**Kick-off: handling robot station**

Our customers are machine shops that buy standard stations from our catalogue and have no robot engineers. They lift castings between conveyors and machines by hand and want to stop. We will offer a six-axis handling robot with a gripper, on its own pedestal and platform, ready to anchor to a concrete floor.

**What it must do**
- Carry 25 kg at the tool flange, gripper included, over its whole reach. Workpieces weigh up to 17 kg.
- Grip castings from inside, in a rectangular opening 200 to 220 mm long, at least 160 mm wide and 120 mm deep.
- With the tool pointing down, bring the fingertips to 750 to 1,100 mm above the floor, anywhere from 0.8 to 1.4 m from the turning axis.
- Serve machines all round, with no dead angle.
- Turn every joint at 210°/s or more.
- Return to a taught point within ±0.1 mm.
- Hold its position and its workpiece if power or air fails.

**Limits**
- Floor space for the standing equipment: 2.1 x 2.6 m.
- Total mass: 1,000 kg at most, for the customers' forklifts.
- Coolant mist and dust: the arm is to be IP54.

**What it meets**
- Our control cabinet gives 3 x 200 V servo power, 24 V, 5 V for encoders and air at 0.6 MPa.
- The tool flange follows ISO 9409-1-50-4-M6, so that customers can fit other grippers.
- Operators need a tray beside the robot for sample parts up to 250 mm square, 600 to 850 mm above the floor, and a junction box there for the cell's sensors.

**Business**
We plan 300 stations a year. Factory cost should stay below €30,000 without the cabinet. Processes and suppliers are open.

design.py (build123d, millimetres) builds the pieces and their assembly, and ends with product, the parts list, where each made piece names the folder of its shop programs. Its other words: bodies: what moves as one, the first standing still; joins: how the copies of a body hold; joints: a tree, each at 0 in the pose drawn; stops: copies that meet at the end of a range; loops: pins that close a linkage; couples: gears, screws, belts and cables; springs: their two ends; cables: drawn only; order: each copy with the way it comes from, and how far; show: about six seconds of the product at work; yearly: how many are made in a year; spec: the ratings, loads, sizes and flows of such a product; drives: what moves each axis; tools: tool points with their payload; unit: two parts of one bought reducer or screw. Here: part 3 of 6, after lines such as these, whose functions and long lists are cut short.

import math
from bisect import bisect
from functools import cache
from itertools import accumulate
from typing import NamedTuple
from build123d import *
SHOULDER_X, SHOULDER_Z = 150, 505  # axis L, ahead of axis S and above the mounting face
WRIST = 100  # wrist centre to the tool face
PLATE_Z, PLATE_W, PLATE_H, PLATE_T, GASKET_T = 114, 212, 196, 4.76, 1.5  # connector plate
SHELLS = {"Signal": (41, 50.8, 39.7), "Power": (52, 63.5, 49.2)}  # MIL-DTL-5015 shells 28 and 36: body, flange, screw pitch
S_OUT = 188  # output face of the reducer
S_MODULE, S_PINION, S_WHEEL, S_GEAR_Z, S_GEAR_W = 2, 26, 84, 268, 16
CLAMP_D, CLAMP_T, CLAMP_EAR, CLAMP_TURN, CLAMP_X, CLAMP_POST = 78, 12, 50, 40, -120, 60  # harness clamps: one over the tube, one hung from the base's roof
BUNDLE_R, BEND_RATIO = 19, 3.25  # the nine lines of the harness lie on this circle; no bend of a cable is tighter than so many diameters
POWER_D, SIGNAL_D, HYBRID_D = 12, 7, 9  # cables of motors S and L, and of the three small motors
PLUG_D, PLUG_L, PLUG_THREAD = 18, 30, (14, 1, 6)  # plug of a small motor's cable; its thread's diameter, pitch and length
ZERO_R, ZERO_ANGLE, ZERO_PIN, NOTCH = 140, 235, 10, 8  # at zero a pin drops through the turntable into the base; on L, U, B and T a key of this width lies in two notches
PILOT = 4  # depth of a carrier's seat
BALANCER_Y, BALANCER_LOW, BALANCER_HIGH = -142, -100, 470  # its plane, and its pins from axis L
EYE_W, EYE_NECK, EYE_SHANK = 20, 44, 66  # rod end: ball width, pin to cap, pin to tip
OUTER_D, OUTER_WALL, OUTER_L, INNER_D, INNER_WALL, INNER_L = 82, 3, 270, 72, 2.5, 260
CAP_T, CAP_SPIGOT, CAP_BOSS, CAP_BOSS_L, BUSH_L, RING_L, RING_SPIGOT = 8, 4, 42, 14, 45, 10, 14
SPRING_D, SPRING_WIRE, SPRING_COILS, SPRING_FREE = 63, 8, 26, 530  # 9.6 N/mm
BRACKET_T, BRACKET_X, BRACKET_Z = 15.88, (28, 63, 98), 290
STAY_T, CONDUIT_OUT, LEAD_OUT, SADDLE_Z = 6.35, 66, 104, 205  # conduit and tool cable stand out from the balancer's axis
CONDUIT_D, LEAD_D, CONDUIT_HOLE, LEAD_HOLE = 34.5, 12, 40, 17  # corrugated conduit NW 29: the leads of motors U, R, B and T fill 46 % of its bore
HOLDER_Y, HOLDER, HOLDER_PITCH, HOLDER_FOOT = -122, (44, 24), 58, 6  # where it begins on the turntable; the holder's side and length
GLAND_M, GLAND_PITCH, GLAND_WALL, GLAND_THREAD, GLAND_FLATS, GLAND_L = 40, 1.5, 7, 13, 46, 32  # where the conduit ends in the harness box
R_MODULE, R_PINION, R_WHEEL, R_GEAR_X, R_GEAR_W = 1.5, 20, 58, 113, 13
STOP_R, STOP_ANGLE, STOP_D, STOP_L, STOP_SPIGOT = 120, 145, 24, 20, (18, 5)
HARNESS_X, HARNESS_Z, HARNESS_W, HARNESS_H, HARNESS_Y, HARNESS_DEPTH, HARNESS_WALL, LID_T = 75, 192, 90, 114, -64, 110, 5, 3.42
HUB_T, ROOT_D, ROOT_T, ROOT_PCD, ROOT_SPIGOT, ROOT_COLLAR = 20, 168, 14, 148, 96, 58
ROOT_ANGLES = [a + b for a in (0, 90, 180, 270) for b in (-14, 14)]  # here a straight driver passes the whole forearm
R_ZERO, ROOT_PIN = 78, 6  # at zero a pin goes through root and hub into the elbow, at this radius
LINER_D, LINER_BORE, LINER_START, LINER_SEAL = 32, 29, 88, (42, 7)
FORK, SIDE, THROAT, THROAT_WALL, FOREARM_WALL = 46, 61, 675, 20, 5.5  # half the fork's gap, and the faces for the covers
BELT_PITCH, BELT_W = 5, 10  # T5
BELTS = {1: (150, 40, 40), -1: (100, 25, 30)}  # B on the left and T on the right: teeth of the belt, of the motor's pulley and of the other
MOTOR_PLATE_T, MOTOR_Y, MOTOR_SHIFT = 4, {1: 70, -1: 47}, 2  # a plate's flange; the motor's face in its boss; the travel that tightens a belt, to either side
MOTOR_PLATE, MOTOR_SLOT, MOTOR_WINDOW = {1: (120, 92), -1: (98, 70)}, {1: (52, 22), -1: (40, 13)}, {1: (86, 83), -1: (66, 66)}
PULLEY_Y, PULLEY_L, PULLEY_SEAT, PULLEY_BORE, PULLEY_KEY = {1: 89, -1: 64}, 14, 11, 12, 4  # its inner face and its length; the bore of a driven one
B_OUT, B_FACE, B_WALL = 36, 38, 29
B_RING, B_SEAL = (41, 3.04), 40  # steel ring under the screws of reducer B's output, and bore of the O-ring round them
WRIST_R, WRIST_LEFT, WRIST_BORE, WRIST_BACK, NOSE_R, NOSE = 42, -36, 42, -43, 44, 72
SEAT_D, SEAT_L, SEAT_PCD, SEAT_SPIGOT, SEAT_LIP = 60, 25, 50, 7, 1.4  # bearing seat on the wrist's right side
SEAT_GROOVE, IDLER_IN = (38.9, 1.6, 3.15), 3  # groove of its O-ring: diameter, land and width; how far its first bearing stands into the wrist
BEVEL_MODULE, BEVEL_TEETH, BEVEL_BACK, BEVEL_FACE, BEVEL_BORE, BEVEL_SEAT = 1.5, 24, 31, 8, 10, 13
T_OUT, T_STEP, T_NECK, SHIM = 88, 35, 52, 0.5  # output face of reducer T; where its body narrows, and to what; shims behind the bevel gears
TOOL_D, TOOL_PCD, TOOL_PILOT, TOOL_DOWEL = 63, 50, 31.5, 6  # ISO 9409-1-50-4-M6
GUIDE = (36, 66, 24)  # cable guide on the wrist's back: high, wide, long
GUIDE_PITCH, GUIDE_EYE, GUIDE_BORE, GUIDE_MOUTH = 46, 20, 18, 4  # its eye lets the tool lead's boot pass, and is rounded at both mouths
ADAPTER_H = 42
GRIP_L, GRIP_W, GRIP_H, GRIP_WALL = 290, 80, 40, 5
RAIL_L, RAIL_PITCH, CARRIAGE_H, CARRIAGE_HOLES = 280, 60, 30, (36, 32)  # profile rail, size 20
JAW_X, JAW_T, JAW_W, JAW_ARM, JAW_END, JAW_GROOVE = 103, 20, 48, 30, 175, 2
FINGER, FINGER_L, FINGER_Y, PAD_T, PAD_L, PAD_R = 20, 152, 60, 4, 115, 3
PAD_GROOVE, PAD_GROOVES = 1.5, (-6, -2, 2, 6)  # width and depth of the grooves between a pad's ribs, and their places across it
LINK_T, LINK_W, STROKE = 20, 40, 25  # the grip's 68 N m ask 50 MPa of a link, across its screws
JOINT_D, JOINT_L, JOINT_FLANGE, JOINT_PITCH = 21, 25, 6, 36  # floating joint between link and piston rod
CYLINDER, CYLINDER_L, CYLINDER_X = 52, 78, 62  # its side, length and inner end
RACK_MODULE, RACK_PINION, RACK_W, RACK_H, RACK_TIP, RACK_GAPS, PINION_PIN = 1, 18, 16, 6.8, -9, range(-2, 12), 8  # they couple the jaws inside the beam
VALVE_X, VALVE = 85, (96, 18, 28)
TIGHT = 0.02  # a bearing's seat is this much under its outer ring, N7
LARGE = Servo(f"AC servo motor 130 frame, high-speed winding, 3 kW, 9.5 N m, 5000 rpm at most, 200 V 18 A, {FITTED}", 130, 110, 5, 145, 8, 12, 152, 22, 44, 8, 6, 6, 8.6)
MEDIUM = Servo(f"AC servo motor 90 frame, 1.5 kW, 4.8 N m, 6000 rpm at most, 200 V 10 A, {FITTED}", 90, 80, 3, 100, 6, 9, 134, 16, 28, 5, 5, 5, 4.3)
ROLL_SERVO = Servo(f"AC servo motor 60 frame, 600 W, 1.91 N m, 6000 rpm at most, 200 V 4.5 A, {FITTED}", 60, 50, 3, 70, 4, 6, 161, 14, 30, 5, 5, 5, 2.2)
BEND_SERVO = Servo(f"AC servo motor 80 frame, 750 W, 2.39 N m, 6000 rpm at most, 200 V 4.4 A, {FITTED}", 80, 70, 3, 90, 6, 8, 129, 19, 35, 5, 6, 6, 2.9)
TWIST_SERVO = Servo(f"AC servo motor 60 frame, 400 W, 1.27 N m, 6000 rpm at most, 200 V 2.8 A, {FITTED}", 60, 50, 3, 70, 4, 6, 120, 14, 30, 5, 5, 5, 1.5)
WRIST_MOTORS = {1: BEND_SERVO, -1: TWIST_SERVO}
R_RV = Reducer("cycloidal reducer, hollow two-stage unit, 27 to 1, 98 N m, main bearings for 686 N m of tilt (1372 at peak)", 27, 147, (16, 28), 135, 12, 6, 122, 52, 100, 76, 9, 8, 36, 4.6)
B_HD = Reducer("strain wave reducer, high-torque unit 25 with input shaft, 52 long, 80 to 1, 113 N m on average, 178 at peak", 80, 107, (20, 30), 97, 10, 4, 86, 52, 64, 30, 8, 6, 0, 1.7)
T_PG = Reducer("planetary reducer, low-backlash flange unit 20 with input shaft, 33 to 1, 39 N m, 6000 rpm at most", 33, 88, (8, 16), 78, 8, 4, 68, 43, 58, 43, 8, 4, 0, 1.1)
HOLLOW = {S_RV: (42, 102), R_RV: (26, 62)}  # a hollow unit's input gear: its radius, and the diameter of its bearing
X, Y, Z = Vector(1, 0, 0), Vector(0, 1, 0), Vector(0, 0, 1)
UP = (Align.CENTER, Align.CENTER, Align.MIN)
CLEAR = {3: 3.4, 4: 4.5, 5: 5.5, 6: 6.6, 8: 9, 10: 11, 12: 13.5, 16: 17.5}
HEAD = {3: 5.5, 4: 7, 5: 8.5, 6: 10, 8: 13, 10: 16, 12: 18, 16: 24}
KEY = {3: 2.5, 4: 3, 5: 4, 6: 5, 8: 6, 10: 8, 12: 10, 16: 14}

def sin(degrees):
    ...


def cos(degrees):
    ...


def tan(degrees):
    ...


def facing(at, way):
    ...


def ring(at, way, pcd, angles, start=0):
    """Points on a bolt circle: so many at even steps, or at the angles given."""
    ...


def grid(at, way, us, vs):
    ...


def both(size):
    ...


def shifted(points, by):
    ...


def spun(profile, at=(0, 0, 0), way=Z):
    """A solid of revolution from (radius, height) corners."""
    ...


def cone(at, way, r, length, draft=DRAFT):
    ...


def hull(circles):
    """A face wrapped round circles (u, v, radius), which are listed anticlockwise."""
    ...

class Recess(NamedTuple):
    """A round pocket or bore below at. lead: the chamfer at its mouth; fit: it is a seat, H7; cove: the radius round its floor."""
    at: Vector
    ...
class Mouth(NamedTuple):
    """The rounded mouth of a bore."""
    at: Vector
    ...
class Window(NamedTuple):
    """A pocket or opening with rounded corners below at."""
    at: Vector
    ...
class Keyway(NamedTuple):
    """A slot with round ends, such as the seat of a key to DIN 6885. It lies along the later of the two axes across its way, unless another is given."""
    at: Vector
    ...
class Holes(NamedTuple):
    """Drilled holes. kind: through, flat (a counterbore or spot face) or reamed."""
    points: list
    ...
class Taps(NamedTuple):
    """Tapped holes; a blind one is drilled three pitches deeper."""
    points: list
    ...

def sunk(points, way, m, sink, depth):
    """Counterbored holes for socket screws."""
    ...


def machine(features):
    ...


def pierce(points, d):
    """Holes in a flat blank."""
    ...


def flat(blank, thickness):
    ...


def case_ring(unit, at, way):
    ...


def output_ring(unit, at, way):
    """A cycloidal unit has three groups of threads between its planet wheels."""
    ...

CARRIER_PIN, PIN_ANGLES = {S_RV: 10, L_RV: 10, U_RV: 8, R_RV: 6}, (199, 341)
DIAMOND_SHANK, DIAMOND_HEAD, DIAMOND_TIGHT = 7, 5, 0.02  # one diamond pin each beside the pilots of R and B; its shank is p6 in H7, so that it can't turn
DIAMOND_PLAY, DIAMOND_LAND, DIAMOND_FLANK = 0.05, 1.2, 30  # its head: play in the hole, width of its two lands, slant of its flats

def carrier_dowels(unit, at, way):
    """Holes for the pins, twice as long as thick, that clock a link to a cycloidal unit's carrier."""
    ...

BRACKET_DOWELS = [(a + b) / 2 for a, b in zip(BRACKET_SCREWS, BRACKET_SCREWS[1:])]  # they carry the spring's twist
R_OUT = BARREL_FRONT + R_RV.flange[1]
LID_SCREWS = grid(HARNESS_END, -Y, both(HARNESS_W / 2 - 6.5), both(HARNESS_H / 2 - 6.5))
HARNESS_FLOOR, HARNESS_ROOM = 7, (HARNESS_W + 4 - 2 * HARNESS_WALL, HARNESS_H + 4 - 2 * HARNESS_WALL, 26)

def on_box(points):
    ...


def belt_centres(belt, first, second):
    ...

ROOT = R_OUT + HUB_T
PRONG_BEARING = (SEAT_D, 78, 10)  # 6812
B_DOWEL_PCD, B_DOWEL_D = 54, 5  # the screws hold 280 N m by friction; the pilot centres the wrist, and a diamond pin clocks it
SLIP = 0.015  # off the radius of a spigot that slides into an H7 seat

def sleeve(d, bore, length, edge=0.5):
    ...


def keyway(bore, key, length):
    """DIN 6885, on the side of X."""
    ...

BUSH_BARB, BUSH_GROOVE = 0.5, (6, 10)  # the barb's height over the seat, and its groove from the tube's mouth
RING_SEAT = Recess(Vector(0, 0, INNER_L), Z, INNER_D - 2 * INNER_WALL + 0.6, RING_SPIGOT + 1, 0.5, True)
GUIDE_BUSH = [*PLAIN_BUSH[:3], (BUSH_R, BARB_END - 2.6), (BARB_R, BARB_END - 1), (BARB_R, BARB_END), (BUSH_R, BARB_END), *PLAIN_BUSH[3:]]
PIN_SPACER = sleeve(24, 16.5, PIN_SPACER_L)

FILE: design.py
RING_R, RING_OUT, RING_BORE, RING_BARB = RING_SEAT.d / 2 - 0.05, OUTER_D / 2 - OUTER_WALL - 0.3, SPRING_D / 2 + 0.75, -BUSH_GROOVE[0] - 0.2
GUIDE_RING = [(RING_BORE + 0.5, -RING_SPIGOT), (RING_R - 0.3, -RING_SPIGOT), (RING_R, 0.3 - RING_SPIGOT), (RING_R, RING_BARB - 2.6), (RING_R + BUSH_BARB, RING_BARB - 1),
              (RING_R + BUSH_BARB, RING_BARB), (RING_R, RING_BARB), (RING_R, 0), (RING_OUT, 0), (RING_OUT, RING_L - 1), (RING_OUT - 1, RING_L), (RING_BORE + 2, RING_L),
              (RING_BORE, RING_L - 4), (RING_BORE, 0.5 - RING_SPIGOT)]
STOP_SINK, SPIGOT_R = 11, STOP_SPIGOT[0] / 2 - SLIP
STOP_SLEEVE = [(SPIGOT_R - 0.5, 0.5 - STOP_SPIGOT[1]), (SPIGOT_R, 1 - STOP_SPIGOT[1]), (SPIGOT_R, 0), *sleeve(STOP_D, 17, STOP_L)[1:-1], (8.5, STOP_L - STOP_SINK),
               (5.25, STOP_L - STOP_SINK), (5.25, 0.5 - STOP_SPIGOT[1])]


def make_guide_ring():
    """On the inner tube's mouth it slides in the outer tube, and leads the spring's coils in."""
    return spun(GUIDE_RING)


def make_guide_bush():
    return spun(GUIDE_BUSH)


def make_pin_spacer():
    return spun(PIN_SPACER)


def make_stop_sleeve():
    return spun(STOP_SLEEVE)


BRACKET_PIN = (SHOULDER_X, SHOULDER_Z + BALANCER_LOW)
BRACKET_HOLES = [Holes([Vector(x, BRACKET_Z, BRACKET_T) for x in BRACKET_X], Z, CLEAR[10], BRACKET_T), Holes([Vector(*BRACKET_PIN, BRACKET_T)], Z, 16.5, BRACKET_T),
                 Holes([Vector(p.X, p.Z, BRACKET_T) for p in BRACKET_DOWELS], Z, 10, BRACKET_T)]


def balancer_bracket_blank():
    return hull([(BRACKET_X[0], BRACKET_Z, 18), (BRACKET_X[-1], BRACKET_Z, 18), (*BRACKET_PIN, 28)])


def make_balancer_bracket():
    with BuildPart() as bracket:
        extrude(balancer_bracket_blank(), BRACKET_T, dir=Z)
        machine(BRACKET_HOLES)
    return bracket.part


def make_conduit_stay():
    """Clamped under the upper rod end's nut."""
    with BuildPart() as stay:
        with BuildSketch():
            add(hull([(0, 0, 20), (CONDUIT_OUT, 0, CONDUIT_HOLE / 2 + 7)]))
            Circle(8.5, mode=Mode.SUBTRACT)
            with Locations((CONDUIT_OUT, 0)):
                Circle(CONDUIT_HOLE / 2, mode=Mode.SUBTRACT)
        extrude(amount=STAY_T)
    return stay.part


def make_conduit_saddle():
    """Welded to the outer tube."""
    with BuildPart() as saddle:
        with BuildSketch():
            for circle in ((OUTER_D / 2 - 12, 0, 30), (LEAD_OUT, 0, LEAD_HOLE / 2 + 6)):
                add(hull([circle, (CONDUIT_OUT, 0, CONDUIT_HOLE / 2 + 7)]))
            Circle(OUTER_D / 2, mode=Mode.SUBTRACT)
            for out, d in ((CONDUIT_OUT, CONDUIT_HOLE), (LEAD_OUT, LEAD_HOLE)):
                with Locations((out, 0)):
                    Circle(d / 2, mode=Mode.SUBTRACT)
        extrude(amount=STAY_T)
    return saddle.part


LID_GUIDE = grid((0, 0, 0), Z, both(GUIDE_PITCH / 2), (0,))  # screws of the cable guide


def lid_outline():
    with BuildSketch() as outline:
        RectangleRounded(HARNESS_W + 3, HARNESS_H + 3, 11)
        pierce(on_box(LID_SCREWS), CLEAR[4])
    return outline.sketch


def harness_lid_blank():
    with BuildSketch() as blank:
        add(lid_outline())
        pierce(LID_GUIDE, CLEAR[4])
    return blank.sketch


def make_harness_lid():
    return flat(harness_lid_blank(), LID_T)


def lid_gasket_blank():
    with BuildSketch() as blank:
        add(lid_outline())
        RectangleRounded(*HARNESS_ROOM, mode=Mode.SUBTRACT)
    return blank.sketch


def make_lid_gasket():
    return flat(lid_gasket_blank(), GASKET_T)


# ---------------------------------------------------------------- forearm and wrist
HUB_RIM, HUB_SPIGOT, HUB_SINK = 3, 6, 14
FOREARM_HUB = [(LINER_D / 2 + 0.5, 0), (R_RV.out_d / 2, 0), (R_RV.out_d / 2, 0.5 - HUB_RIM), (R_RV.out_d / 2 + 0.5, -HUB_RIM), (ROOT_D / 2 - 1, -HUB_RIM),
               (ROOT_D / 2, 1 - HUB_RIM), (ROOT_D / 2, HUB_T - 0.5), (ROOT_D / 2 - 0.5, HUB_T), (ROOT_SPIGOT / 2 - SLIP, HUB_T),
               (ROOT_SPIGOT / 2 - SLIP, HUB_T + HUB_SPIGOT - 1), (ROOT_SPIGOT / 2 - 1, HUB_T + HUB_SPIGOT), (LINER_D / 2 + 0.5, HUB_T + HUB_SPIGOT),
               (LINER_D / 2, HUB_T + HUB_SPIGOT - 0.5), (LINER_D / 2, 0.5)]
# The pin of axis R is pressed into the hub, as the unit's end cover keeps an anvil off the carrier
HUB_PIN = Holes(carrier_dowels(R_RV, (0, 0, 0), -Z).points[:1], -Z, CARRIER_PIN[R_RV], DIAMOND_SHANK, "reamed")
FOREARM_HUB_HOLES = [*sunk(output_ring(R_RV, (0, 0, HUB_T + HUB_SPIGOT), Z), Z, R_RV.out_m, HUB_SINK, HUB_T + HUB_SPIGOT),
                     Taps(ring((0, 0, HUB_T), Z, ROOT_PCD, ROOT_ANGLES), Z, 6, 15), Holes(ring((0, 0, HUB_T), Z, ROOT_PCD, 1, 45), Z, ROOT_PIN, 8, "reamed"),
                     Holes([Vector(0, -R_ZERO, HUB_T)], Z, ROOT_PIN, HUB_T + HUB_RIM, "reamed"), HUB_PIN]


def make_forearm_hub():
    with BuildPart() as hub:
        add(spun(FOREARM_HUB))
        machine(FOREARM_HUB_HOLES)
    return hub.part


LINER_L = ROOT + HUB_SPIGOT - LINER_START
LINER = sleeve(LINER_D - 0.04, LINER_BORE, LINER_L)  # held in the hub by retaining compound


def make_roll_liner():
    """It keeps the wrist's wires off the reducer's spinning shaft."""
    return spun(LINER)


# Motor T hangs on a boss inside the forearm's window. Motor B stands out of it, in a hollow boss, in line with the pulley of its long reducer.
MOTOR_FACE, BEND_WEB = {side: MOTOR_Y[side] - SIDE for side in BELTS}, 8
MOTOR_BOSS = {1: (BEND_SERVO.side + 10, MOTOR_PLATE_T, MOTOR_FACE[1] + BEND_WEB), -1: (TWIST_SERVO.side, 0, MOTOR_FACE[-1])}  # its side, and the heights of its foot and its top


def motor_plate_outline(side):
    with BuildSketch(Plane.XY.offset(MOTOR_PLATE_T)) as outline:
        RectangleRounded(*MOTOR_PLATE[side], 20)
    return outline.sketch


def motor_boss_outline(side):
    wide, _, top = MOTOR_BOSS[side]
    with BuildSketch(Plane.XY.offset(top)) as outline:
        RectangleRounded(wide, wide, 8)
    return outline.sketch


def motor_plate_cuts(side):
    """Its slots let the motor shift to tighten the belt."""
    servo, face, top = WRIST_MOTORS[side], MOTOR_FACE[side], max(MOTOR_BOSS[side][2], MOTOR_PLATE_T)
    tapped, way = (face, -Z) if face > 0 else (top, Z)  # from the flat side
    return [*[Window(Vector(), -Z, (servo.side + 2, servo.side + 2), 7, face)] * (face > 0),
            Recess(Z * face, -Z, servo.pilot, top - face, 0.5, True), Taps(ring(Z * tapped, Z, servo.pcd, 4, 45), way, servo.m, top - face, True),
            *[Keyway(p, Z, CLEAR[4] + 2 * MOTOR_SHIFT, CLEAR[4], MOTOR_PLATE_T + 1, X) for p in grid((0, 0, MOTOR_PLATE_T), Z, *map(both, MOTOR_SLOT[side]))]]


def motor_plate(side):
    _, foot, top = MOTOR_BOSS[side]
    with BuildPart() as plate:
        extrude(motor_plate_outline(side), -MOTOR_PLATE_T)
        extrude(motor_boss_outline(side), foot - top)
        machine(motor_plate_cuts(side))
    return plate.part


def make_bend_motor_plate():
    return motor_plate(1)


def make_motor_plate():
    return motor_plate(-1)


IDLER_BEARING = (12, 28, 8)  # 6001
SEAT_SINK = 12
IDLER_SEAT = (IDLER_BEARING[1] - TIGHT) / 2
BEARING_SEAT = [(IDLER_SEAT + 0.5, -SEAT_SPIGOT), (WRIST_BORE / 2 - 0.5, -SEAT_SPIGOT), (WRIST_BORE / 2 - SLIP, 0.5 - SEAT_SPIGOT), (WRIST_BORE / 2 - SLIP, 0),
                (SEAT_D / 2 - 1, 0), (SEAT_D / 2 - 0.01, 1), (SEAT_D / 2 - 0.01, SEAT_L - SEAT_LIP), (SEAT_D / 2 + 2, SEAT_L - SEAT_LIP), (SEAT_D / 2 + 2, SEAT_L - 0.5),
                (SEAT_D / 2 + 1.5, SEAT_L), (IDLER_SEAT + 0.5, SEAT_L),
                (IDLER_SEAT, SEAT_L - 0.5), (IDLER_SEAT, SEAT_L - IDLER_BEARING[2]), (12, SEAT_L - IDLER_BEARING[2]),
                (12, IDLER_BEARING[2] - IDLER_IN), (IDLER_SEAT, IDLER_BEARING[2] - IDLER_IN), (IDLER_SEAT, 0.5 - SEAT_SPIGOT)]
BEARING_SEAT_HOLES = [Holes(ring((0, 0, SEAT_L), Z, SEAT_PCD, 6), Z, CLEAR[4], SEAT_L), Holes(ring((0, 0, SEAT_L), Z, SEAT_PCD, 6), Z, 7.4, SEAT_SINK, "flat")]


def make_bearing_seat():
    with BuildPart() as seat:
        add(spun(BEARING_SEAT))
        add(Pos(0, 0, SEAT_GROOVE[1] - SEAT_SPIGOT) * washer(SEAT_GROOVE[0], WRIST_BORE, SEAT_GROOVE[2]), mode=Mode.SUBTRACT)  # groove of the O-ring
        machine(BEARING_SEAT_HOLES)
    return seat.part


# heights count from the wrist centre
# Both ends stop 0.5 short of the floors of gear and pulley, so that the end screws clamp these against their shoulders.
PULLEY_FLOOR = {side: PULLEY_Y[side] + PULLEY_SEAT for side in BELTS}
IDLER_START, IDLER_COLLAR, IDLER_END = BEVEL_BACK - BEVEL_SEAT + 0.5, -WRIST_LEFT - IDLER_IN, PULLEY_FLOOR[-1] - 0.5
IDLER_SHAFT = [(0, IDLER_START), (BEVEL_BORE / 2 - 0.5, IDLER_START), (BEVEL_BORE / 2 - 0.005, IDLER_START + 0.5), (BEVEL_BORE / 2 - 0.005, BEVEL_BACK + SHIM), (8, BEVEL_BACK + SHIM),
               (8, IDLER_COLLAR), (PULLEY_BORE / 2, IDLER_COLLAR), (PULLEY_BORE / 2, IDLER_END - 0.5), (PULLEY_BORE / 2 - 0.5, IDLER_END), (0, IDLER_END)]
KEY_L, KEY_SHAFT = 9, {3: 1.8, 4: 2.5, 5: 3, 6: 3.5}  # DIN 6885: depth of a shaft's keyway
IDLER_KEYWAYS = [Keyway(Vector(d / 2, 0, z), X, KEY_L, key, KEY_SHAFT[key]) for d, key, z in ((BEVEL_BORE, 3, BEVEL_BACK - 6.5), (PULLEY_BORE, PULLEY_KEY, PULLEY_Y[-1] + 4.5))]
IDLER_TAPS = [Taps([Vector(0, 0, IDLER_START)], -Z, 3, 7), Taps([Vector(0, 0, IDLER_END)], Z, 4, 8)]


def make_idler_shaft():
    with BuildPart() as shaft:
        add(spun(IDLER_SHAFT))
        machine(IDLER_KEYWAYS + IDLER_TAPS)
    return shaft.part


TOOL_T, TOOL_RIM, TOOL_SINK, TOOL_PILOT_L = WRIST - T_OUT, 2, 5, 6
TOOL_FLANGE = [(0, 0), (T_PG.out_d / 2, 0), (T_PG.out_d / 2, 0.4 - TOOL_RIM), (T_PG.out_d / 2 + 0.4, -TOOL_RIM), (TOOL_D / 2 - 0.4, -TOOL_RIM), (TOOL_D / 2, 0.4 - TOOL_RIM),
               (TOOL_D / 2, TOOL_T - 0.5), (TOOL_D / 2 - 0.5, TOOL_T), (TOOL_PILOT / 2 + 0.5, TOOL_T), (TOOL_PILOT / 2, TOOL_T - 0.5), (TOOL_PILOT / 2, TOOL_T - TOOL_PILOT_L), (0, TOOL_T - TOOL_PILOT_L)]
TOOL_FLANGE_HOLES = [*sunk(output_ring(T_PG, (0, 0, TOOL_T), Z), Z, T_PG.out_m, TOOL_SINK, TOOL_T), Taps(ring((0, 0, TOOL_T), Z, TOOL_PCD, 4, 45), Z, 6, TOOL_T, True),
                     Holes(ring((0, 0, TOOL_T), Z, TOOL_PCD, 1), Z, TOOL_DOWEL, 7, "reamed"),
                     Keyway(Vector(-TOOL_D / 2 - 5, 0, TOOL_T), Z, 14, NOTCH, 5, X)]  # zero of T


def make_tool_flange():
    with BuildPart() as flange:
        add(spun(TOOL_FLANGE))
        machine(TOOL_FLANGE_HOLES)
    return flange.part


GUIDE_SINK = 22
CABLE_GUIDE_HOLES = [*sunk(grid((0, 0, GUIDE[0]), Z, both(GUIDE_PITCH / 2), (0,)), Z, 4, GUIDE_SINK, GUIDE[0]), Holes([Vector(0, GUIDE[2] / 2, GUIDE_EYE)], Y, GUIDE_BORE, GUIDE[2]),
                     *[Mouth(Vector(0, side * GUIDE[2] / 2, GUIDE_EYE), Y * side, GUIDE_BORE, GUIDE_MOUTH) for side in (1, -1)]]


def cable_guide_outline():
    with BuildSketch(Plane.XZ.offset(-GUIDE[2] / 2)) as outline:
        Rectangle(GUIDE[1], GUIDE[0], align=(Align.CENTER, Align.MIN))
        fillet(outline.vertices().group_by(Axis.Y)[-1], 5)
    return outline.sketch


def make_cable_guide():
    with BuildPart() as guide:
        extrude(cable_guide_outline(), GUIDE[2])
        machine(CABLE_GUIDE_HOLES)
    return guide.part


# ================================================================ gripper; the tool face is z = 0
GRIP_TOP, GRIP_LOW = -ADAPTER_H, -ADAPTER_H - GRIP_H
JAW_TOP, ROD_Z, ADAPTER_SPIGOT = GRIP_LOW - CARRIAGE_H, GRIP_TOP + CYLINDER / 2, 20
ADAPTER = [(6.5, GRIP_TOP - 4), (ADAPTER_SPIGOT / 2 - 0.5, GRIP_TOP - 4), (ADAPTER_SPIGOT / 2 - 0.05, GRIP_TOP - 3.5), (ADAPTER_SPIGOT / 2 - 0.05, GRIP_TOP),
           (TOOL_D / 2 - 0.5, GRIP_TOP), (TOOL_D / 2, GRIP_TOP + 0.5), (TOOL_D / 2, -0.5), (TOOL_D / 2 - 0.5, 0), (TOOL_PILOT / 2 - SLIP, 0), (TOOL_PILOT / 2 - SLIP, 4.5),
           (TOOL_PILOT / 2 - 0.5, 5), (6.5, 5)]
TOOL_BOLTS = ring((0, 0, 0), Z, TOOL_PCD, 4, 45)
BEAM_DOWEL = Vector(0, TOOL_PCD / 2, GRIP_TOP)  # the beam goes on one way only
ADAPTER_HOLES = [Holes(TOOL_BOLTS, Z, CLEAR[6], ADAPTER_H), Holes(ring((0, 0, 0), Z, TOOL_PCD, 1), Z, TOOL_DOWEL, 9, "reamed"),
                 Holes([BEAM_DOWEL], -Z, TOOL_DOWEL, 8, "reamed")]


def make_adapter():
    with BuildPart() as adapter:
        add(spun(ADAPTER))
        machine(ADAPTER_HOLES)
    return adapter.part


RAIL_SCREWS = grid((0, 0, -GRIP_H / 2), -Z, [k * RAIL_PITCH for k in range(-2, 3)], (0,))
CYLINDER_HOLES, CYLINDER_SINK = [(x, y) for x in (CYLINDER_X + 12, CYLINDER_X + CYLINDER_L - 12) for y in both(20)], 7
CYLINDER_SCREWS = [Vector(side * x, y, GRIP_H / 2) for side in (1, -1) for x, y in CYLINDER_HOLES]
VALVE_SCREWS = grid((VALVE_X, GRIP_W / 2, 0), Y, both(18), (0,))
GRIPPER_BEAM_HOLES = [Holes([Vector(0, 0, GRIP_H / 2)], Z, ADAPTER_SPIGOT, GRIP_WALL), Holes(shifted(TOOL_BOLTS, Z * (GRIP_H / 2)), Z, CLEAR[6], GRIP_WALL),
                      Taps(CYLINDER_SCREWS, Z, 5, GRIP_WALL, True), Holes(shifted(TOOL_BOLTS, -Z * (GRIP_H / 2)), -Z, 12, GRIP_WALL),
                      Taps(RAIL_SCREWS, -Z, 5, GRIP_WALL, True), Taps(VALVE_SCREWS, Y, 3, GRIP_WALL, True),
                      Holes([Vector(0, BEAM_DOWEL.Y, GRIP_H / 2)], Z, TOOL_DOWEL, GRIP_WALL, "reamed"),
                      *[Holes([Y * (side * GRIP_W / 2)], Y * side, PINION_PIN, GRIP_WALL, "reamed") for side in (1, -1)]]


def make_gripper_beam():
    with BuildPart() as beam:
        with BuildSketch(Plane.YZ):
            Rectangle(GRIP_W, GRIP_H)
            Rectangle(GRIP_W - 2 * GRIP_WALL, GRIP_H - 2 * GRIP_WALL, mode=Mode.SUBTRACT)
        extrude(amount=GRIP_L / 2, both=True)
        machine(GRIPPER_BEAM_HOLES)
    return beam.part


# a jaw's origin is the middle of its carriage
JAW_BACK, JAW_REACH, JAW_HALF, JAW_SLOT = 27, JAW_END - JAW_X, FINGER_Y + FINGER / 2 + 2, FINGER + 0.2
CARRIAGE_SCREWS = grid((0, 0, -JAW_T), -Z, both(CARRIAGE_HOLES[0] / 2), both(CARRIAGE_HOLES[1] / 2))
FINGER_SCREWS = grid((0, 0, 0), Z, (0,), both(FINGER_Y))
LINK_SCREWS = grid((JAW_REACH, 0, -JAW_T / 2), X, (-13, 0, 13), (0,))
JAW_HOLES = [Holes(CARRIAGE_SCREWS, -Z, CLEAR[5], JAW_T), Holes(shifted(FINGER_SCREWS, -Z * JAW_T), -Z, CLEAR[8], JAW_T), Taps(LINK_SCREWS, X, 6, 17)]


def jaw_outline():
    with BuildSketch() as outline:
        with Locations((-JAW_BACK, 0)):
            Rectangle(JAW_BACK + JAW_REACH, JAW_W, align=(Align.MIN, Align.CENTER))
        Rectangle(JAW_ARM, 2 * JAW_HALF)
        fillet([v for v in outline.vertices() if abs(abs(v.X) - JAW_ARM / 2) < 0.1 and abs(v.Y) < JAW_W], 7)
        fillet([v for v in outline.vertices() if abs(v.Y) > JAW_HALF - 0.1 or v.X < 0.1 - JAW_BACK or v.X > JAW_REACH - 0.1], 3)
    return outline.sketch


def make_jaw():
    with BuildPart() as jaw:
        extrude(jaw_outline(), -JAW_T)
        with Locations((0, 0, -JAW_T)):  # groove that keeps the fingers square
            Box(JAW_SLOT, 2 * JAW_HALF, JAW_GROOVE, align=UP, mode=Mode.SUBTRACT)
        machine(JAW_HOLES)
    return jaw.part


FINGER_TAP = Taps([Vector(0, 0, 0)], Z, 8, 18)


def make_finger():
    with BuildPart() as finger:
        Box(FINGER, FINGER, FINGER_L, align=(Align.CENTER, Align.CENTER, Align.MAX))
        FINGER_TAP.cut()
    return finger.part


def make_pad():
    with BuildPart() as pad:
        with BuildSketch():
            RectangleRounded(PAD_L, FINGER, PAD_R)
        extrude(amount=PAD_T)
        with Locations(*[(0, y, PAD_T) for y in PAD_GROOVES]):  # coolant drains down these
            Box(PAD_L + 2, PAD_GROOVE, 2 * PAD_GROOVE, mode=Mode.SUBTRACT)
    return pad.part


# a rack's pitch line is z = 0, and with the jaws spread the pinion stands at x = 0
RACK_OFF, RACK_PITCH, RACK_BACKLASH = RACK_MODULE * RACK_PINION / 2, math.pi * RACK_MODULE, 0.1
RACK_SCREWS = Taps(grid((JAW_END, 0, RACK_MODULE - RACK_H / 2), X, both(RACK_W / 4), (0,)), X, 4, 11.5)
RACK_GROOVE = Keyway(Vector(68, 0, RACK_MODULE - RACK_H), -Z, 164, 7, 1, X)  # the tips of the rail's screws run in it


def make_rack():
    """Its back slides on the inside of the beam."""
    half = lambda z: (RACK_PITCH + 2 * RACK_BACKLASH) / 4 + z * tan(20)
    root = -1.25 * RACK_MODULE
    with BuildPart() as rack:
        with BuildSketch(Plane.XZ):
            with Locations((RACK_TIP, RACK_MODULE)):
                Rectangle(JAW_END - RACK_TIP, RACK_H, align=(Align.MIN, Align.MAX))
            with Locations(*[(k * RACK_PITCH, 0) for k in RACK_GAPS]):
                Polygon((-half(root), root), (half(root), root), (half(RACK_MODULE), RACK_MODULE), (-half(RACK_MODULE), RACK_MODULE), align=None, mode=Mode.SUBTRACT)
        extrude(amount=RACK_W / 2, both=True)
        machine([RACK_GROOVE, RACK_SCREWS])
    return rack.part


LINK_START = JAW_TOP - JAW_T - 2
LINK_L, ROD_END = ROD_Z + JOINT_PITCH / 2 + 8 - LINK_START, JAW_END + LINK_T - JOINT_L
JOINT_SCREWS = grid((0, 0, 0), Z, both(JOINT_PITCH / 2), (0,))
LINK_HOLES = [Holes([Vector(JAW_TOP - JAW_T / 2, p.Y, LINK_T) for p in LINK_SCREWS], Z, CLEAR[6], LINK_T), Holes([Vector(ROD_Z, 0, LINK_T)], Z, JOINT_D + 1, LINK_T),
              Taps(shifted(JOINT_SCREWS, Vector(ROD_Z, 0, LINK_T)), Z, 6, LINK_T, True),
              Holes(grid((GRIP_TOP - GRIP_H / 2, 0, LINK_T), Z, both(RACK_OFF - RACK_SCREWS.points[0].Z), both(RACK_W / 4)), Z, CLEAR[4], LINK_T)]  # one rack runs below the pinion, one above


def make_link():
    """It ties a jaw to the floating joint on its cylinder's rod."""
    with BuildPart() as link:
        with Locations((LINK_START, 0, 0)):
            Box(LINK_L, LINK_W, LINK_T, align=(Align.MIN, Align.CENTER, Align.MIN))
        machine(LINK_HOLES)
    return link.part


# ================================================================ bought parts
def disc(d, z0, z1, mode=Mode.ADD):
    with Locations((0, 0, z0)):
        Cylinder(d / 2, z1 - z0, align=UP, mode=mode)


def hollow(d, z0, z1):
    disc(d, z0, z1, Mode.SUBTRACT)


def hexagon(flats, z0, z1, mode=Mode.ADD):
    extrude(Pos(0, 0, z0) * Face(Wire.make_polygon(ring((0, 0, 0), Z, flats / cos(30), 6))), z1 - z0, dir=Z, mode=mode)


@cache
def screw(standard, m, length):
    r, tip = m / 2, min(0.12 * m, 0.6)
    shank = [(0, -length), (r - tip, -length), (r, tip - length), (r, 0)]
    if standard == "ISO4762":
        top, key, head = m, KEY[m], [(HEAD[m] / 2, 0), (HEAD[m] / 2, 0.9 * m), (HEAD[m] / 2 - 0.1 * m, m)]
    else:
        rim, top, key = {3: 2.85, 4: 3.8, 5: 4.75, 6: 5.25, 10: 8.75}[m], 0.55 * m, {3: 2, 4: 2.5, 5: 3, 6: 4, 10: 6}[m]
        head = [(rim, 0), (rim, 0.15 * top), (0.9 * rim, 0.4 * top), (0.7 * rim, 0.75 * top), (0.48 * rim, top)]
    with BuildPart() as bolt:
        add(spun([*shank, *head, (0, top)]))
        hexagon(key, 0.45 * top, top, Mode.SUBTRACT)
    return bolt.part


@cache
def set_screw(m, length):
    """Its tip is z = 0."""
    with BuildPart() as grub:
        add(spun([(0, 0), (0.3 * m, 0), (m / 2, 0.2 * m), (m / 2, length), (0, length)]))
        hexagon(m / 2, 0.6 * length, length, Mode.SUBTRACT)
    return grub.part


@cache
def washer(bore, d, thick):
    return spun([(bore / 2, 0), (d / 2, 0), (d / 2, thick), (bore / 2, thick)])


@cache
def nut(flats, m, thick):
    with BuildPart() as part:
        hexagon(flats, 0, thick)
        hollow(m, 0, thick)
    return part.part


@cache
def dowel(d, length):
    return spun([(0, 0), (d / 2 - 0.6, 0), (d / 2, 0.6), (d / 2, length - 0.6), (d / 2 - 0.6, length), (0, length)])


def diamond_pin(d):
    """The shank stands on z = 0. The head below it bears along Y only, and leaves room along X."""
    r, shank = (d - DIAMOND_PLAY) / 2, (d + DIAMOND_TIGHT) / 2
    tip = math.sqrt(r ** 2 - (DIAMOND_LAND / 2) ** 2) + DIAMOND_LAND / 2 / tan(DIAMOND_FLANK)
    with BuildPart() as pin:
        add(spun([(0, -DIAMOND_HEAD), (r - 0.6, -DIAMOND_HEAD), (r, 0.6 - DIAMOND_HEAD), (r, 0), (0, 0)]))
        with BuildSketch():
            Polygon((tip * tan(DIAMOND_FLANK), 0), (0, tip), (-tip * tan(DIAMOND_FLANK), 0), (0, -tip), align=None)
        extrude(amount=-DIAMOND_HEAD, mode=Mode.INTERSECT)
        add(spun([(0, 0), (shank, 0), (shank, DIAMOND_SHANK - 0.6), (shank - 0.6, DIAMOND_SHANK), (0, DIAMOND_SHANK)]))
    return pin.part


@cache
def spring_pin(d, length):
    with BuildPart() as pin:
        add(spun(sleeve(d, 0.6 * d, length, 0.8)))
        Box(d, 0.12 * d, length, align=(Align.MIN, Align.CENTER, Align.MIN), mode=Mode.SUBTRACT)
    return pin.part


@cache
def o_ring(bore, cord):
    with BuildPart() as seal:
        Torus((bore + cord) / 2, cord / 2)
    return seal.part


def shaft_seal(shaft, d, width):
    r = shaft / 2
    return spun([(r + 2, 0), (d / 2, 0), (d / 2, width), (d / 2 - 1.5, width), (d / 2 - 1.5, 1.5), (r + 3, 1.5), (r + 2, width - 1), (r, width - 1), (r, width - 2.5)])


@cache
def bearing_ring(size, outer):
    """A deep-groove ball bearing's inner ring, or its outer ring with balls and seals."""
    bore, d, width = size
    land = bore + 0.32 * (d - bore)
    return spun(sleeve(d, land + 0.2, width, 0.3)) if outer else washer(bore, land, width)


def prong_bearing_ring(outer):
    """The row of balls is drawn as a bead on the outer ring, which runs in the inner ring's track"""
    bore, d, width = PRONG_BEARING
    with BuildPart() as ring_:
        add(bearing_ring(PRONG_BEARING, outer))
        with Locations((0, 0, width / 2)):
            Torus((bore + d) / 4, 2.5 if outer else 2.55, mode=Mode.ADD if outer else Mode.SUBTRACT)
    return ring_.part


def parallel_key(size):
    with BuildPart() as key:
        with BuildSketch():
            SlotOverall(KEY_L, size)
        extrude(amount=size)
    return key.part


def keyed(d, key, z0, z1):
    """A key as it sits in a bought shaft, on the side of X."""
    with Locations((0, 0, z0)):
        Box(d / 2 - KEY_SHAFT[key] + key, key, z1 - z0, align=(Align.MIN, Align.CENTER, Align.MIN))


# ---------------------------------------------------------------- servo motors: the flange is z = 0, the shaft points up
def servo_frame(servo, z0, z1, less):
    """Square, with the corners cut back for the screws and their driver."""
    with BuildSketch(Plane.XY.offset(z0)) as frame:
        Rectangle(servo.side - less, servo.side - less)
        Rectangle(servo.pcd - HEAD[servo.m] - 2, servo.pcd - HEAD[servo.m] - 2, 45, mode=Mode.INTERSECT)
    return extrude(frame.sketch, z1 - z0, mode=Mode.PRIVATE)


def servo_levels(servo):
    """Where the brake and the encoder begin."""
    return -round(0.58 * servo.length), -round(0.8 * servo.length)


SEAL_CORD, THIN_CORD = 3, 2
GROOVES = {SEAL_CORD: (4, 2.3), THIN_CORD: (2.7, 1.5)}  # width and depth of a face O-ring's groove
FLANGE_CORDS = {LARGE: SEAL_CORD, MEDIUM: SEAL_CORD, ROLL_SERVO: THIN_CORD}  # these motors close a grease room, and have a lip seal on the shaft


def face_groove(bore, cord):
    """Below z = 0, for an O-ring of that bore."""
    wide, deep = GROOVES[cord]
    return Pos(0, 0, -deep) * washer(bore - 0.6, bore - 0.6 + 2 * wide, deep)


def hybrid_socket(servo):
    """A small motor has one keyed socket: its mouth, and the way that it looks. Those of motors B and T stand on the end cap, in the open when a cover is off."""
    cap = -servo.length - PLUG_D / 2 - 2
    return {ROLL_SERVO: (Vector(0, servo.side / 2 + 10, servo_levels(servo)[1] - 1), Z), BEND_SERVO: (Vector(10, 0, cap), -X), TWIST_SERVO: (Vector(9, -12, cap), X)}[servo]


@cache
def servo_stator(servo):
    brake, _ = servo_levels(servo)
    with BuildPart() as stator:
        with BuildSketch():
            Rectangle(servo.side, servo.side)
            Circle(servo.pcd / 2 + servo.m + 1, mode=Mode.INTERSECT)
            with PolarLocations(servo.pcd / 2, 4, 45):
                Circle(CLEAR[servo.m] / 2, mode=Mode.SUBTRACT)
        extrude(amount=-servo.flange)
        add(servo_frame(servo, brake, -servo.flange, 3))
        disc(servo.pilot - 0.02, 0, servo.pilot_h)
        hollow(0.5 * servo.side, brake + 6, -servo.flange - 2)  # bore of the laminations
        for z in (brake + 6, -servo.flange - 9):  # rooms of the end windings
            hollow(0.78 * servo.side, z, z + 7)
        hollow(servo.shaft + 4.1, brake, servo.pilot_h)
        if servo in FLANGE_CORDS:
            add(face_groove(servo.pilot + 1, FLANGE_CORDS[servo]), mode=Mode.SUBTRACT)
        if servo in (LARGE, MEDIUM):
            add(spun([(0, 0), (0.14 * servo.side, 0), (0.14 * servo.side, 8), (0.1 * servo.side, 8), (0.1 * servo.side, 0.24 * servo.side), (0, 0.24 * servo.side)],
                     (servo.side / 2 - 3, 0, brake + 0.16 * servo.side), X))  # power socket
    return stator.part


@cache
def servo_brake(servo):
    brake, encoder = servo_levels(servo)
    with BuildPart() as housing:
        add(servo_frame(servo, encoder, brake, 5))
        hollow(0.66 * servo.side, brake - 6, brake)  # room of the friction disc
        add(Pos(0, 0, encoder + 4) * washer(0.42 * servo.side, 0.68 * servo.side, brake - encoder - 14), mode=Mode.SUBTRACT)  # room of the coil
        hollow(servo.shaft + 4.1, encoder, brake)
    return housing.part


@cache
def servo_encoder(servo):
    _, encoder = servo_levels(servo)
    with BuildPart() as cover:
        disc(0.8 * servo.side, -servo.length, encoder)
        fillet(cover.faces().sort_by(Axis.Z)[0].edges(), 0.06 * servo.side)
        hollow(0.8 * servo.side - 6, encoder - 9, encoder)  # room of the code disc
        hollow(0.8 * servo.side - 8, 3 - servo.length, encoder - 10.6)  # behind the sensor board
        if servo in (LARGE, MEDIUM):
            add(cone((0, 0.4 * servo.side - 2.5, (encoder - servo.length) / 2 + 1), Y, 9, 0.1 * servo.side + 16, 0))  # signal socket
        else:
            mouth, way = hybrid_socket(servo)
            foot = Y * (0.4 * servo.side - 2.5 - mouth.Y) if way == Z else Z * (2 - servo.length - mouth.Z)
            add(cone(mouth, -way, PLUG_D / 2, PLUG_D, 0))
            extrude(facing(mouth - way * (PLUG_D / 2), foot.normalized()) * Face.make_rect(PLUG_D - 4, PLUG_D - 4), foot.length, dir=foot.normalized())
            add(cone(mouth, way, PLUG_THREAD[0] / 2, PLUG_THREAD[2], 0))
    return cover.part


@cache
def motor_plug():
    """Its ring screws onto the socket, and its tail clamps the cable."""
    d, _, length = PLUG_THREAD
    return spun([(d / 2, 0), (PLUG_D / 2, 0), (PLUG_D / 2, PLUG_L - 8), (HYBRID_D / 2 + 2, PLUG_L), (HYBRID_D / 2, PLUG_L), (HYBRID_D / 2, PLUG_L - 8), (0, PLUG_L - 8), (0, length + 1), (d / 2, length + 1)])


@cache
def servo_rotor(servo):
    brake, encoder = servo_levels(servo)
    with BuildPart() as rotor:
        disc(servo.shaft + 4, encoder - 4, servo.collar)
        disc(servo.shaft - 0.01, servo.collar, servo.shaft_l)
        disc(0.5 * servo.side - 1.5, brake + 13, -servo.flange - 9)  # magnets
        disc(0.62 * servo.side, brake - 5, brake - 1)  # friction disc
        disc(0.55 * servo.side, encoder - 6, encoder - 4)  # code disc
        keyed(servo.shaft, servo.key, servo.collar + 1, servo.shaft_l - 1)
        hollow(servo.end_m, servo.shaft_l - 2.6 * servo.end_m, servo.shaft_l)
    return rotor.part


# ---------------------------------------------------------------- reducers: the output face is z = 0, the input is above
def output_threads(unit):
    return Taps(output_ring(unit, (0, 0, 0), -Z), -Z, unit.out_m, 1.8 * unit.out_m + (unit.out_m < 5), True)


def reducer_shell(unit, start):
    disc(unit.body - 0.02, start, unit.length)
    disc(unit.flange_d, *unit.flange)
    Holes(case_ring(unit, (0, 0, unit.flange[1]), Z), Z, CLEAR[unit.m], unit.flange[1] - unit.flange[0]).cut()

def case_groove(unit):
    add(Pos(0, 0, unit.flange[1] + 3) * washer(unit.body - 4.6, unit.body, 4), mode=Mode.SUBTRACT)  # groove of the O-ring


def cycloid_sizes(unit):
    """Radius of the cranks' circle, radius of the input gear, and the heights of planet wheels and discs."""
    crank, pinion = (0.37 * unit.out_d, HOLLOW[unit][0]) if unit in HOLLOW else (0.243 * unit.out_d, 0.058 * unit.out_d)
    planets = (unit.length - 10, unit.length - 2) if unit in HOLLOW else (8, 16)
    return crank, pinion, planets, (0.35 * unit.length, 0.75 * unit.length)


def ball_rows(unit):
    return 0.22 * unit.length, 0.87 * unit.length - 2


def cycloid_case(unit):
    r, (low, high) = unit.out_d / 2, cycloid_sizes(unit)[3]
    with BuildPart() as case:
        reducer_shell(unit, PILOT + 1)
        hollow(unit.out_d + 0.2, 0, unit.length)
        with BuildSketch(Plane.XY.offset(low)):  # ring of pins
            Circle(r + 3)
            with PolarLocations(r + 3, 40):
                Circle(2.4, mode=Mode.SUBTRACT)
        extrude(amount=high - low, mode=Mode.SUBTRACT)
        for z in ball_rows(unit):
            hollow(unit.out_d + 14, z - 3.5, z + 3.5)
        case_groove(unit)
        if unit in HOLLOW:  # end cover with the input's bearing
            top, neck = unit.length, HOLLOW[unit][1] / 2 + 0.03
            add(spun([(r + 1, top), (r + 8, top), (r + 8, top + 6), (neck, top + 6), (neck, top + 2), (r + 1, top + 2)]))
    return case.part


def cycloid_bearings(unit):
    """The two angular-contact main bearings."""
    with BuildPart() as rows:
        for z in ball_rows(unit):
            add(Pos(0, 0, z - 3.5) * spun(sleeve(unit.out_d + 14, unit.out_d + 0.1, 7, 2)))
    return rows.part


def posts(unit, more=0):
    wide = 0.09 * unit.out_d if unit in HOLLOW else 0.13 * unit.out_d
    return [Pos(p) * Face(Wire.make_circle(wide + more)) for p in ring((0, 0, cycloid_sizes(unit)[3][0]), Z, (0.72 if unit in HOLLOW else 0.62) * unit.out_d, 3, 90)]


def cycloid_carrier(unit):
    crank, pinion, planets, (low, high) = cycloid_sizes(unit)
    with BuildPart() as carrier:
        add(spun(sleeve(unit.out_d - 0.02, unit.bore, unit.length, 0.8)))
        hollow(unit.out_d + 1, low, high)
        for post in posts(unit):
            extrude(post, high - low, dir=Z)
        with PolarLocations(crank, 3, 30):
            hollow(2 * (crank - pinion) + 1, planets[0] - 1, planets[1] + 2)
            hollow(0.12 * unit.out_d, planets[0] if unit not in HOLLOW else 6, unit.length - 3)
        if unit in HOLLOW:
            hollow(2 * pinion + 0.2, planets[0] - 1, unit.length)
        add(washer(unit.bore + 7.4, unit.bore + 15.4, 2.3), mode=Mode.SUBTRACT)  # groove of the O-ring
        machine([output_threads(unit), carrier_dowels(unit, (0, 0, 0), -Z)])
    return carrier.part


def cycloid_gearing(unit):
    """Three planet wheels on cranks, which wobble two lobed discs."""
    crank, pinion, planets, (low, high) = cycloid_sizes(unit)
    thick = (high - low) / 2 - 1
    with BuildPart() as gearing:
        for z, side in ((low + 0.5, 1), (high - 0.5 - thick, -1)):
            with BuildSketch(Plane.XY.offset(z)):
                with Locations((side, 0)):
                    Circle(unit.out_d / 2 - 1)
                    with PolarLocations(unit.out_d / 2, 39):
                        Circle(3.2, mode=Mode.SUBTRACT)
                Circle(unit.bore / 2 + 1, mode=Mode.SUBTRACT)
            extrude(amount=thick)
        for post in posts(unit, 2):
            extrude(post, high - low, dir=Z, mode=Mode.SUBTRACT)
        with PolarLocations(crank, 3, 30):
            disc(2 * (crank - pinion) - 0.6, *planets)
            disc(0.12 * unit.out_d, planets[0] if unit not in HOLLOW else 6, unit.length - 3)
    return gearing.part


INPUT_START = 8


def cycloid_input(unit, servo, motor):
    """The input gear, bored for the shaft of a motor whose flange lies at that height."""
    end = motor - servo.shaft_l
    with BuildPart() as gear:
        disc(2 * cycloid_sizes(unit)[1], INPUT_START, end)
        disc(unit.bore - 1.5, end - 6, motor - servo.collar)
        hollow(servo.shaft, end, motor)
        with Locations((0, 0, end)):
            keyway(servo.shaft, servo.key, servo.shaft_l)
        hollow(CLEAR[servo.end_m], 0, end)
    return gear.part


def wheel_threads(gear, z):
    return Taps(ring((0, 0, z), Z, gear.pcd, 6), Z, gear.m, 1.7 * gear.m, True)


S_HUB, R_HUB = S_GEAR_Z - S_OUT, R_OUT - R_GEAR_X - R_GEAR_W


def hollow_input(unit, wheel, hub):
    """A hollow unit's input gear, with a seat at the height of hub for the wheel that drives it."""
    pinion, neck = HOLLOW[unit]
    with BuildPart() as gear:
        disc(2 * pinion, unit.length - 10, hub)
        disc(neck + 8, unit.length + 0.5, hub)
        add(Pos(0, 0, unit.length + 1.97) * washer(neck, neck + 8, 4.06), mode=Mode.SUBTRACT)
        disc(wheel.bore - 0.02, hub, hub + 5)
        hollow(unit.bore - 1, 0, hub + 5)
        wheel_threads(wheel, hub).cut()
    return gear.part


INPUT_D = 16
INPUT_SHAFTS = {B_HD: (PULLEY_BORE, 4, PULLEY_Y[1] - B_OUT, PULLEY_SEAT), T_PG: (BEVEL_BORE, 3, T_OUT - BEVEL_BACK - SHIM, BEVEL_SEAT)}  # diameter, thread, shoulder, length


def input_shaft(unit, start):
    d, m, shoulder, length = INPUT_SHAFTS[unit]
    disc(INPUT_D, start, shoulder)
    disc(d - 0.01, shoulder, shoulder + length)
    hollow(m, shoulder + length - 2.6 * m, shoulder + length)


FLEXSPLINE, WAVE_LOW, WAVE_HIGH = 60, 15, 42  # its diameter, and the heights at which it begins and ends


def wave_housing():
    """Outer ring of the crossed-roller bearing, circular spline, and the end cap that bears the input shaft against the belt's pull."""
    with BuildPart() as housing:
        reducer_shell(B_HD, 3.5)
        hollow(B_HD.out_d + 0.1, 0, WAVE_LOW + 0.1)
        hollow(FLEXSPLINE + 5, WAVE_LOW, 0.6 * B_HD.length)
        hollow(FLEXSPLINE + 0.4, WAVE_LOW, WAVE_HIGH + 1)
        hollow(INPUT_D + 0.1, 0, B_HD.length)
    return housing.part


def wave_output():
    """Output flange with the flexspline's cup."""
    with BuildPart() as output:
        disc(B_HD.out_d - 0.02, 0, WAVE_LOW)
        chamfer(output.faces().sort_by(Axis.Z)[0].edges(), 0.5)
        disc(FLEXSPLINE, WAVE_LOW, WAVE_HIGH)
        hollow(FLEXSPLINE - 2, WAVE_LOW, WAVE_HIGH)
        add(Rot(180, 0, 0) * face_groove(B_SEAL, THIN_CORD), mode=Mode.SUBTRACT)
        machine([Holes(ring((0, 0, 0), -Z, B_DOWEL_PCD, 2, 90), -Z, B_DOWEL_D, 6), output_threads(B_HD)])
    return output.part


def wave_generator():
    with BuildPart() as generator:
        disc(FLEXSPLINE - 2.2, 0.62 * B_HD.length, WAVE_HIGH)
        keyed(PULLEY_BORE, PULLEY_KEY, PULLEY_Y[1] - B_OUT + 1, PULLEY_FLOOR[1] - B_OUT - 1)
        input_shaft(B_HD, 0.62 * B_HD.length)
    return generator.part


RING_GEAR, PLANET_LOW, PLANET_HIGH = 56, 15, 31  # of reducer T; its two stages are drawn as one
SUN_RING = (24, 34, 41)  # the bearing that locates the input shaft: diameter, and both its heights


def planetary_housing():
    """Ring gear, outer ring of the crossed-roller bearing, and the neck that holds the input shaft's bearings."""
    with BuildPart() as housing:
        reducer_shell(T_PG._replace(length=T_STEP), 3.5)
        case_groove(T_PG)
        disc(T_NECK, T_STEP, T_PG.length)
        disc(30, T_PG.length, T_OUT - BEVEL_BACK - 2)
        hollow(T_PG.out_d + 0.1, 0, PLANET_LOW + 0.1)
        hollow(RING_GEAR, PLANET_LOW, PLANET_HIGH + 1)
        hollow(INPUT_D + 0.1, 0, T_OUT)
        hollow(SUN_RING[0] + 0.1, SUN_RING[1] - 0.05, SUN_RING[2] + 0.05)
    return housing.part


def planetary_output():
    """The carrier with three planet wheels."""
    with BuildPart() as output:
        disc(T_PG.out_d - 0.02, 0, PLANET_LOW)
        chamfer(output.faces().sort_by(Axis.Z)[0].edges(), 0.5)
        with PolarLocations((RING_GEAR + INPUT_D) / 4, 3):
            disc((RING_GEAR - INPUT_D) / 2 - 0.4, PLANET_LOW, PLANET_HIGH)
        output_threads(T_PG).cut()
    return output.part


SUN_KEYWAY = IDLER_KEYWAYS[0]._replace(at=Vector(BEVEL_BORE / 2, 0, T_OUT - IDLER_KEYWAYS[0].at.Z))


def planetary_input():
    with BuildPart() as sun:
        input_shaft(T_PG, PLANET_LOW + 1)
        disc(*SUN_RING)
        SUN_KEYWAY.cut()
    return sun.part


# ---------------------------------------------------------------- belts, pulleys, bevel gears
PULLEY_WEB, PULLEY_RIM, PULLEY_HUB = 2, 2, 7  # the inner rim keeps the belt off the motor plate; the last: wall of a hub
PULLEY_Z = {side: PULLEY_Y[side] - MOTOR_Y[side] for side in BELTS}  # from the motor's flange
BELT_Z = {side: PULLEY_Z[side] + (PULLEY_RIM + PULLEY_L - 1) / 2 for side in BELTS}


def pulley_teeth(count, z):
    """T5, with a groove on X."""
    r = count * BELT_PITCH / math.tau - 0.5
    with BuildSketch(Plane.XY.offset(z)) as toothed:
        Circle(r)
        with PolarLocations(r, count):
            Polygon((-1.95, -0.95), (0.3, -1.75), (0.3, 1.75), (-1.95, 0.95), align=None, mode=Mode.SUBTRACT)
    return toothed.sketch


def pulley_set_screw(side):
    return Taps([Vector(0, WRIST_MOTORS[side].shaft / 2 + PULLEY_HUB, PULLEY_Z[side] - 6)], Y, 4, PULLEY_HUB + 0.5, True)


def motor_pulley(side):
    """Its two flanges guide the belt. It passes through the bore of the motor plate."""
    servo, count, start = WRIST_MOTORS[side], BELTS[side][1], PULLEY_Z[side]
    with BuildPart() as wheel:
        extrude(pulley_teeth(count, start), PULLEY_L)
        for z0, z1 in ((0, PULLEY_RIM), (PULLEY_L - 1, PULLEY_L)):
            disc(count * BELT_PITCH / math.pi + 4, start + z0, start + z1)
        disc(servo.shaft + 2 * PULLEY_HUB, servo.collar, start)
        hollow(servo.shaft, 0, start + PULLEY_L)
        keyway(servo.shaft, servo.key, start + PULLEY_L)
        pulley_set_screw(side).cut()
    return wheel.part


def driven_pulley(side):
    """It has no flanges, so that the belt slides on from the side."""
    with BuildPart() as wheel:
        extrude(pulley_teeth(BELTS[side][2], 0), PULLEY_L)
        hollow(PULLEY_BORE, 0, PULLEY_SEAT)
        keyway(PULLEY_BORE, PULLEY_KEY, PULLEY_SEAT)
        hollow(CLEAR[4], 0, PULLEY_L)
        hollow(16, PULLEY_SEAT + PULLEY_WEB, PULLEY_L)
    return wheel.part


def belt_path(count, first, second):
    """Pitch radii, distance, slant and length of a run."""
    r1, r2, centres = first * BELT_PITCH / math.tau, second * BELT_PITCH / math.tau, belt_centres(count, first, second)
    a = math.asin((r1 - r2) / centres)
    return r1, r2, centres, a, centres * math.cos(a)


def belt_phases(count, first, second):
    """Where a tooth lies on each pulley, in degrees."""
    r1, r2, _, a, run = belt_path(count, first, second)
    return math.degrees(math.pi / 2 - a + BELT_PITCH / 2 / r1), math.degrees(math.pi / 2 - a - (BELT_PITCH / 2 - run) % BELT_PITCH / r2)


def belt(count, first, second):
    r1, r2, centres, a, run = belt_path(count, first, second)
    wrap = r2 * (math.pi - 2 * a)

    def point(s, h):
        if s < run:
            return (r1 + h) * math.sin(a) + s * math.cos(a), (r1 + h) * math.cos(a) - s * math.sin(a)
        if s < run + wrap:
            return centres + (r2 + h) * math.cos(t := math.pi / 2 - a - (s - run) / r2), (r2 + h) * math.sin(t)
        if (s := s - run - wrap) < run:
            return centres + (r2 + h) * math.sin(a) - s * math.cos(a), -(r2 + h) * math.cos(a) - s * math.sin(a)
        return (r1 + h) * math.cos(t := a - math.pi / 2 - (s - run) / r1), (r1 + h) * math.sin(t)

    tooth = [(-1.325, -0.45), (-0.888, -1.7), (0.888, -1.7), (1.325, -0.45)]
    with BuildPart() as loop:
        with BuildSketch():
            add(hull([(0, 0, r1 + 0.5), (centres, 0, r2 + 0.5)]))
            Polygon(*[point((k + 0.5) * BELT_PITCH + u, h) for k in range(count) for u, h in tooth][::-1], align=None, mode=Mode.SUBTRACT)
        extrude(amount=BELT_W / 2, both=True)
    return loop.part


BEVEL_FRONT = 14


@cache
def bevel_gear():
    """A mitre gear about its apex, with a tooth and its keyway on X. Its spiral teeth are drawn straight"""
    pitch = BEVEL_MODULE * BEVEL_TEETH / 2
    slant = pitch / cos(45)
    toe, base, root = 1 - BEVEL_FACE / slant, slant * cos(20), slant - 1.25 * BEVEL_MODULE
    involute = lambda r: math.tan(a := math.acos(min(base / r, 1))) - a
    half = lambda r: (math.pi * BEVEL_MODULE / 2 - 0.12) / 2 / slant + involute(slant) - involute(r)
    on_back = lambda r, a: Vector(r * math.cos(a) * cos(45), r * math.sin(a), pitch + (slant - r * math.cos(a)) * sin(45))
    radii = [root - 0.4, base, slant - 0.7, slant, slant + 0.75, slant + BEVEL_MODULE]
    heel = [on_back(r, -half(r)) for r in radii] + [on_back(r, half(r)) for r in radii[::-1]]
    tooth = Solid.make_loft([Wire.make_polygon(heel), Wire.make_polygon([p * toe for p in heel])], ruled=True)
    foot, back = on_back(root, 0), on_back(root - 3, 0)
    with BuildPart() as gear:
        add(spun([(0, BEVEL_FRONT), (foot.X * toe - 1.2, BEVEL_FRONT), (foot.X * toe * 0.98, foot.Z * toe * 0.98), (foot.X * 1.01, foot.Z * 1.01), (back.X, back.Z + 0.3),
                  (12, back.Z + 0.3), (12, BEVEL_BACK), (0, BEVEL_BACK)]))
        with PolarLocations(0, BEVEL_TEETH):
            add(tooth)
        hollow(BEVEL_BORE, BEVEL_BACK - BEVEL_SEAT, BEVEL_BACK)
        with Locations((0, 0, BEVEL_BACK - BEVEL_SEAT)):
            keyway(BEVEL_BORE, 3, BEVEL_SEAT)
        hollow(CLEAR[3], 0, BEVEL_BACK)
    return gear.part


# ---------------------------------------------------------------- fittings
@cache
def rod_end_housing():
    """The eye's axis is Y; the shank points up."""
    with BuildPart() as eye:
        Cylinder(21, 15, rotation=(90, 0, 0))
        disc(16, 18, EYE_SHANK)
        Sphere(14.3, mode=Mode.SUBTRACT)
    return eye.part


@cache
def rod_end_ball():
    with BuildPart() as ball:
        Sphere(14.28, rotation=(90, 0, 0))
        Box(40, EYE_W, 40, mode=Mode.INTERSECT)
        Cylinder(8, EYE_W, rotation=(90, 0, 0), mode=Mode.SUBTRACT)
    return ball.part


def rubber_buffer(d, high):
    return spun([(0, -10), (4, -10), (4, 0), (d / 2, 0), (d / 2, high - 2), (d / 2 - 2, high), (0, high)])


@cache
def grease_nipple():
    with BuildPart() as nipple:
        add(spun([(0, -6), (3, -6), (3, 3), (2.4, 5), (2.4, 7), (3.25, 8.5), (2, 11), (0, 11)]))
        hexagon(7, 0, 3.5)
    return nipple.part


@cache
def grommet(hole, bore, wall):
    """Its flanges hold the wall between z = -wall and 0."""
    r, lip = hole / 2, 0.545 * hole
    return spun([(bore / 2, -wall - 2), (lip, -wall - 2), (lip, -wall), (r, -wall), (r, 0), (lip, 0), (lip, 2), (bore / 2, 2)])


def socket(kind):
    body, flange, pitch = SHELLS[kind]
    with BuildPart() as shell:
        with BuildSketch():
            RectangleRounded(flange, flange, 5)
            with GridLocations(pitch, pitch, 2, 2):
                Circle(CLEAR[4] / 2, mode=Mode.SUBTRACT)
        extrude(amount=3)
        disc(body + 4, 3, 22)
        disc(body, -14, 0)
        hollow(body - 2, 7, 22)
        with Locations((0, body / 2 - 1.5, 7)):  # key
            Box(3, 3, 15, align=UP)
    return shell.part


RISERS = {"L power": POWER_D, "L signal": SIGNAL_D, "S power": POWER_D, "S signal": SIGNAL_D, "tool": LEAD_D, "T": HYBRID_D, "U": LEAD_D, "B": HYBRID_D, "R": HYBRID_D}  # the lines of the harness
IN_CLAMP = dict(zip(RISERS, ring((0, 0, 0), Z, 2 * BUNDLE_R, len(RISERS), 20 - CLAMP_TURN)))


@cache
def harness_clamp():
    """Its two halves squeeze a rubber insert round each cable; they are drawn as one"""
    with BuildPart() as clamp:
        with BuildSketch():
            Circle(CLAMP_D / 2)
            SlotCenterToCenter(2 * CLAMP_EAR, 14)
            pierce([(x, 0) for x in both(CLAMP_EAR)], CLEAR[5])
            for name, d in RISERS.items():
                pierce([IN_CLAMP[name]], d)
        extrude(amount=CLAMP_T)
    return clamp.part


@cache
def clamp_post():
    with BuildPart() as post:
        hexagon(8, 0, CLAMP_POST)
        disc(5, -8, 0)
        hollow(5, CLAMP_POST - 10, CLAMP_POST)
    return post.part


def conduit_holder():
    """A rib in its bore grips the conduit by a corrugation; its cap is drawn shut"""
    side, length = HOLDER
    with BuildPart() as holder:
        with BuildSketch(Plane.XZ):
            with Locations((0, side / 2)):
                RectangleRounded(side, side, 10)
            Rectangle(HOLDER_PITCH + 14, HOLDER_FOOT, align=(Align.CENTER, Align.MIN))
            pierce([(0, side / 2)], CONDUIT_D)
        extrude(amount=length / 2, both=True)
        Holes(grid((0, 0, HOLDER_FOOT), Z, both(HOLDER_PITCH / 2), (0,)), Z, CLEAR[5], HOLDER_FOOT).cut()
    return holder.part


def conduit_gland():
    r = GLAND_M / 2
    with BuildPart() as gland:
        add(spun([(0, -GLAND_THREAD), (r, -GLAND_THREAD), (r, 6), (r + 2, 6), (r + 2, GLAND_L - 4), (r, GLAND_L), (0, GLAND_L)]))
        hexagon(GLAND_FLATS, 0, 6)
        hollow(CONDUIT_D, -GLAND_THREAD, GLAND_L)
    return gland.part
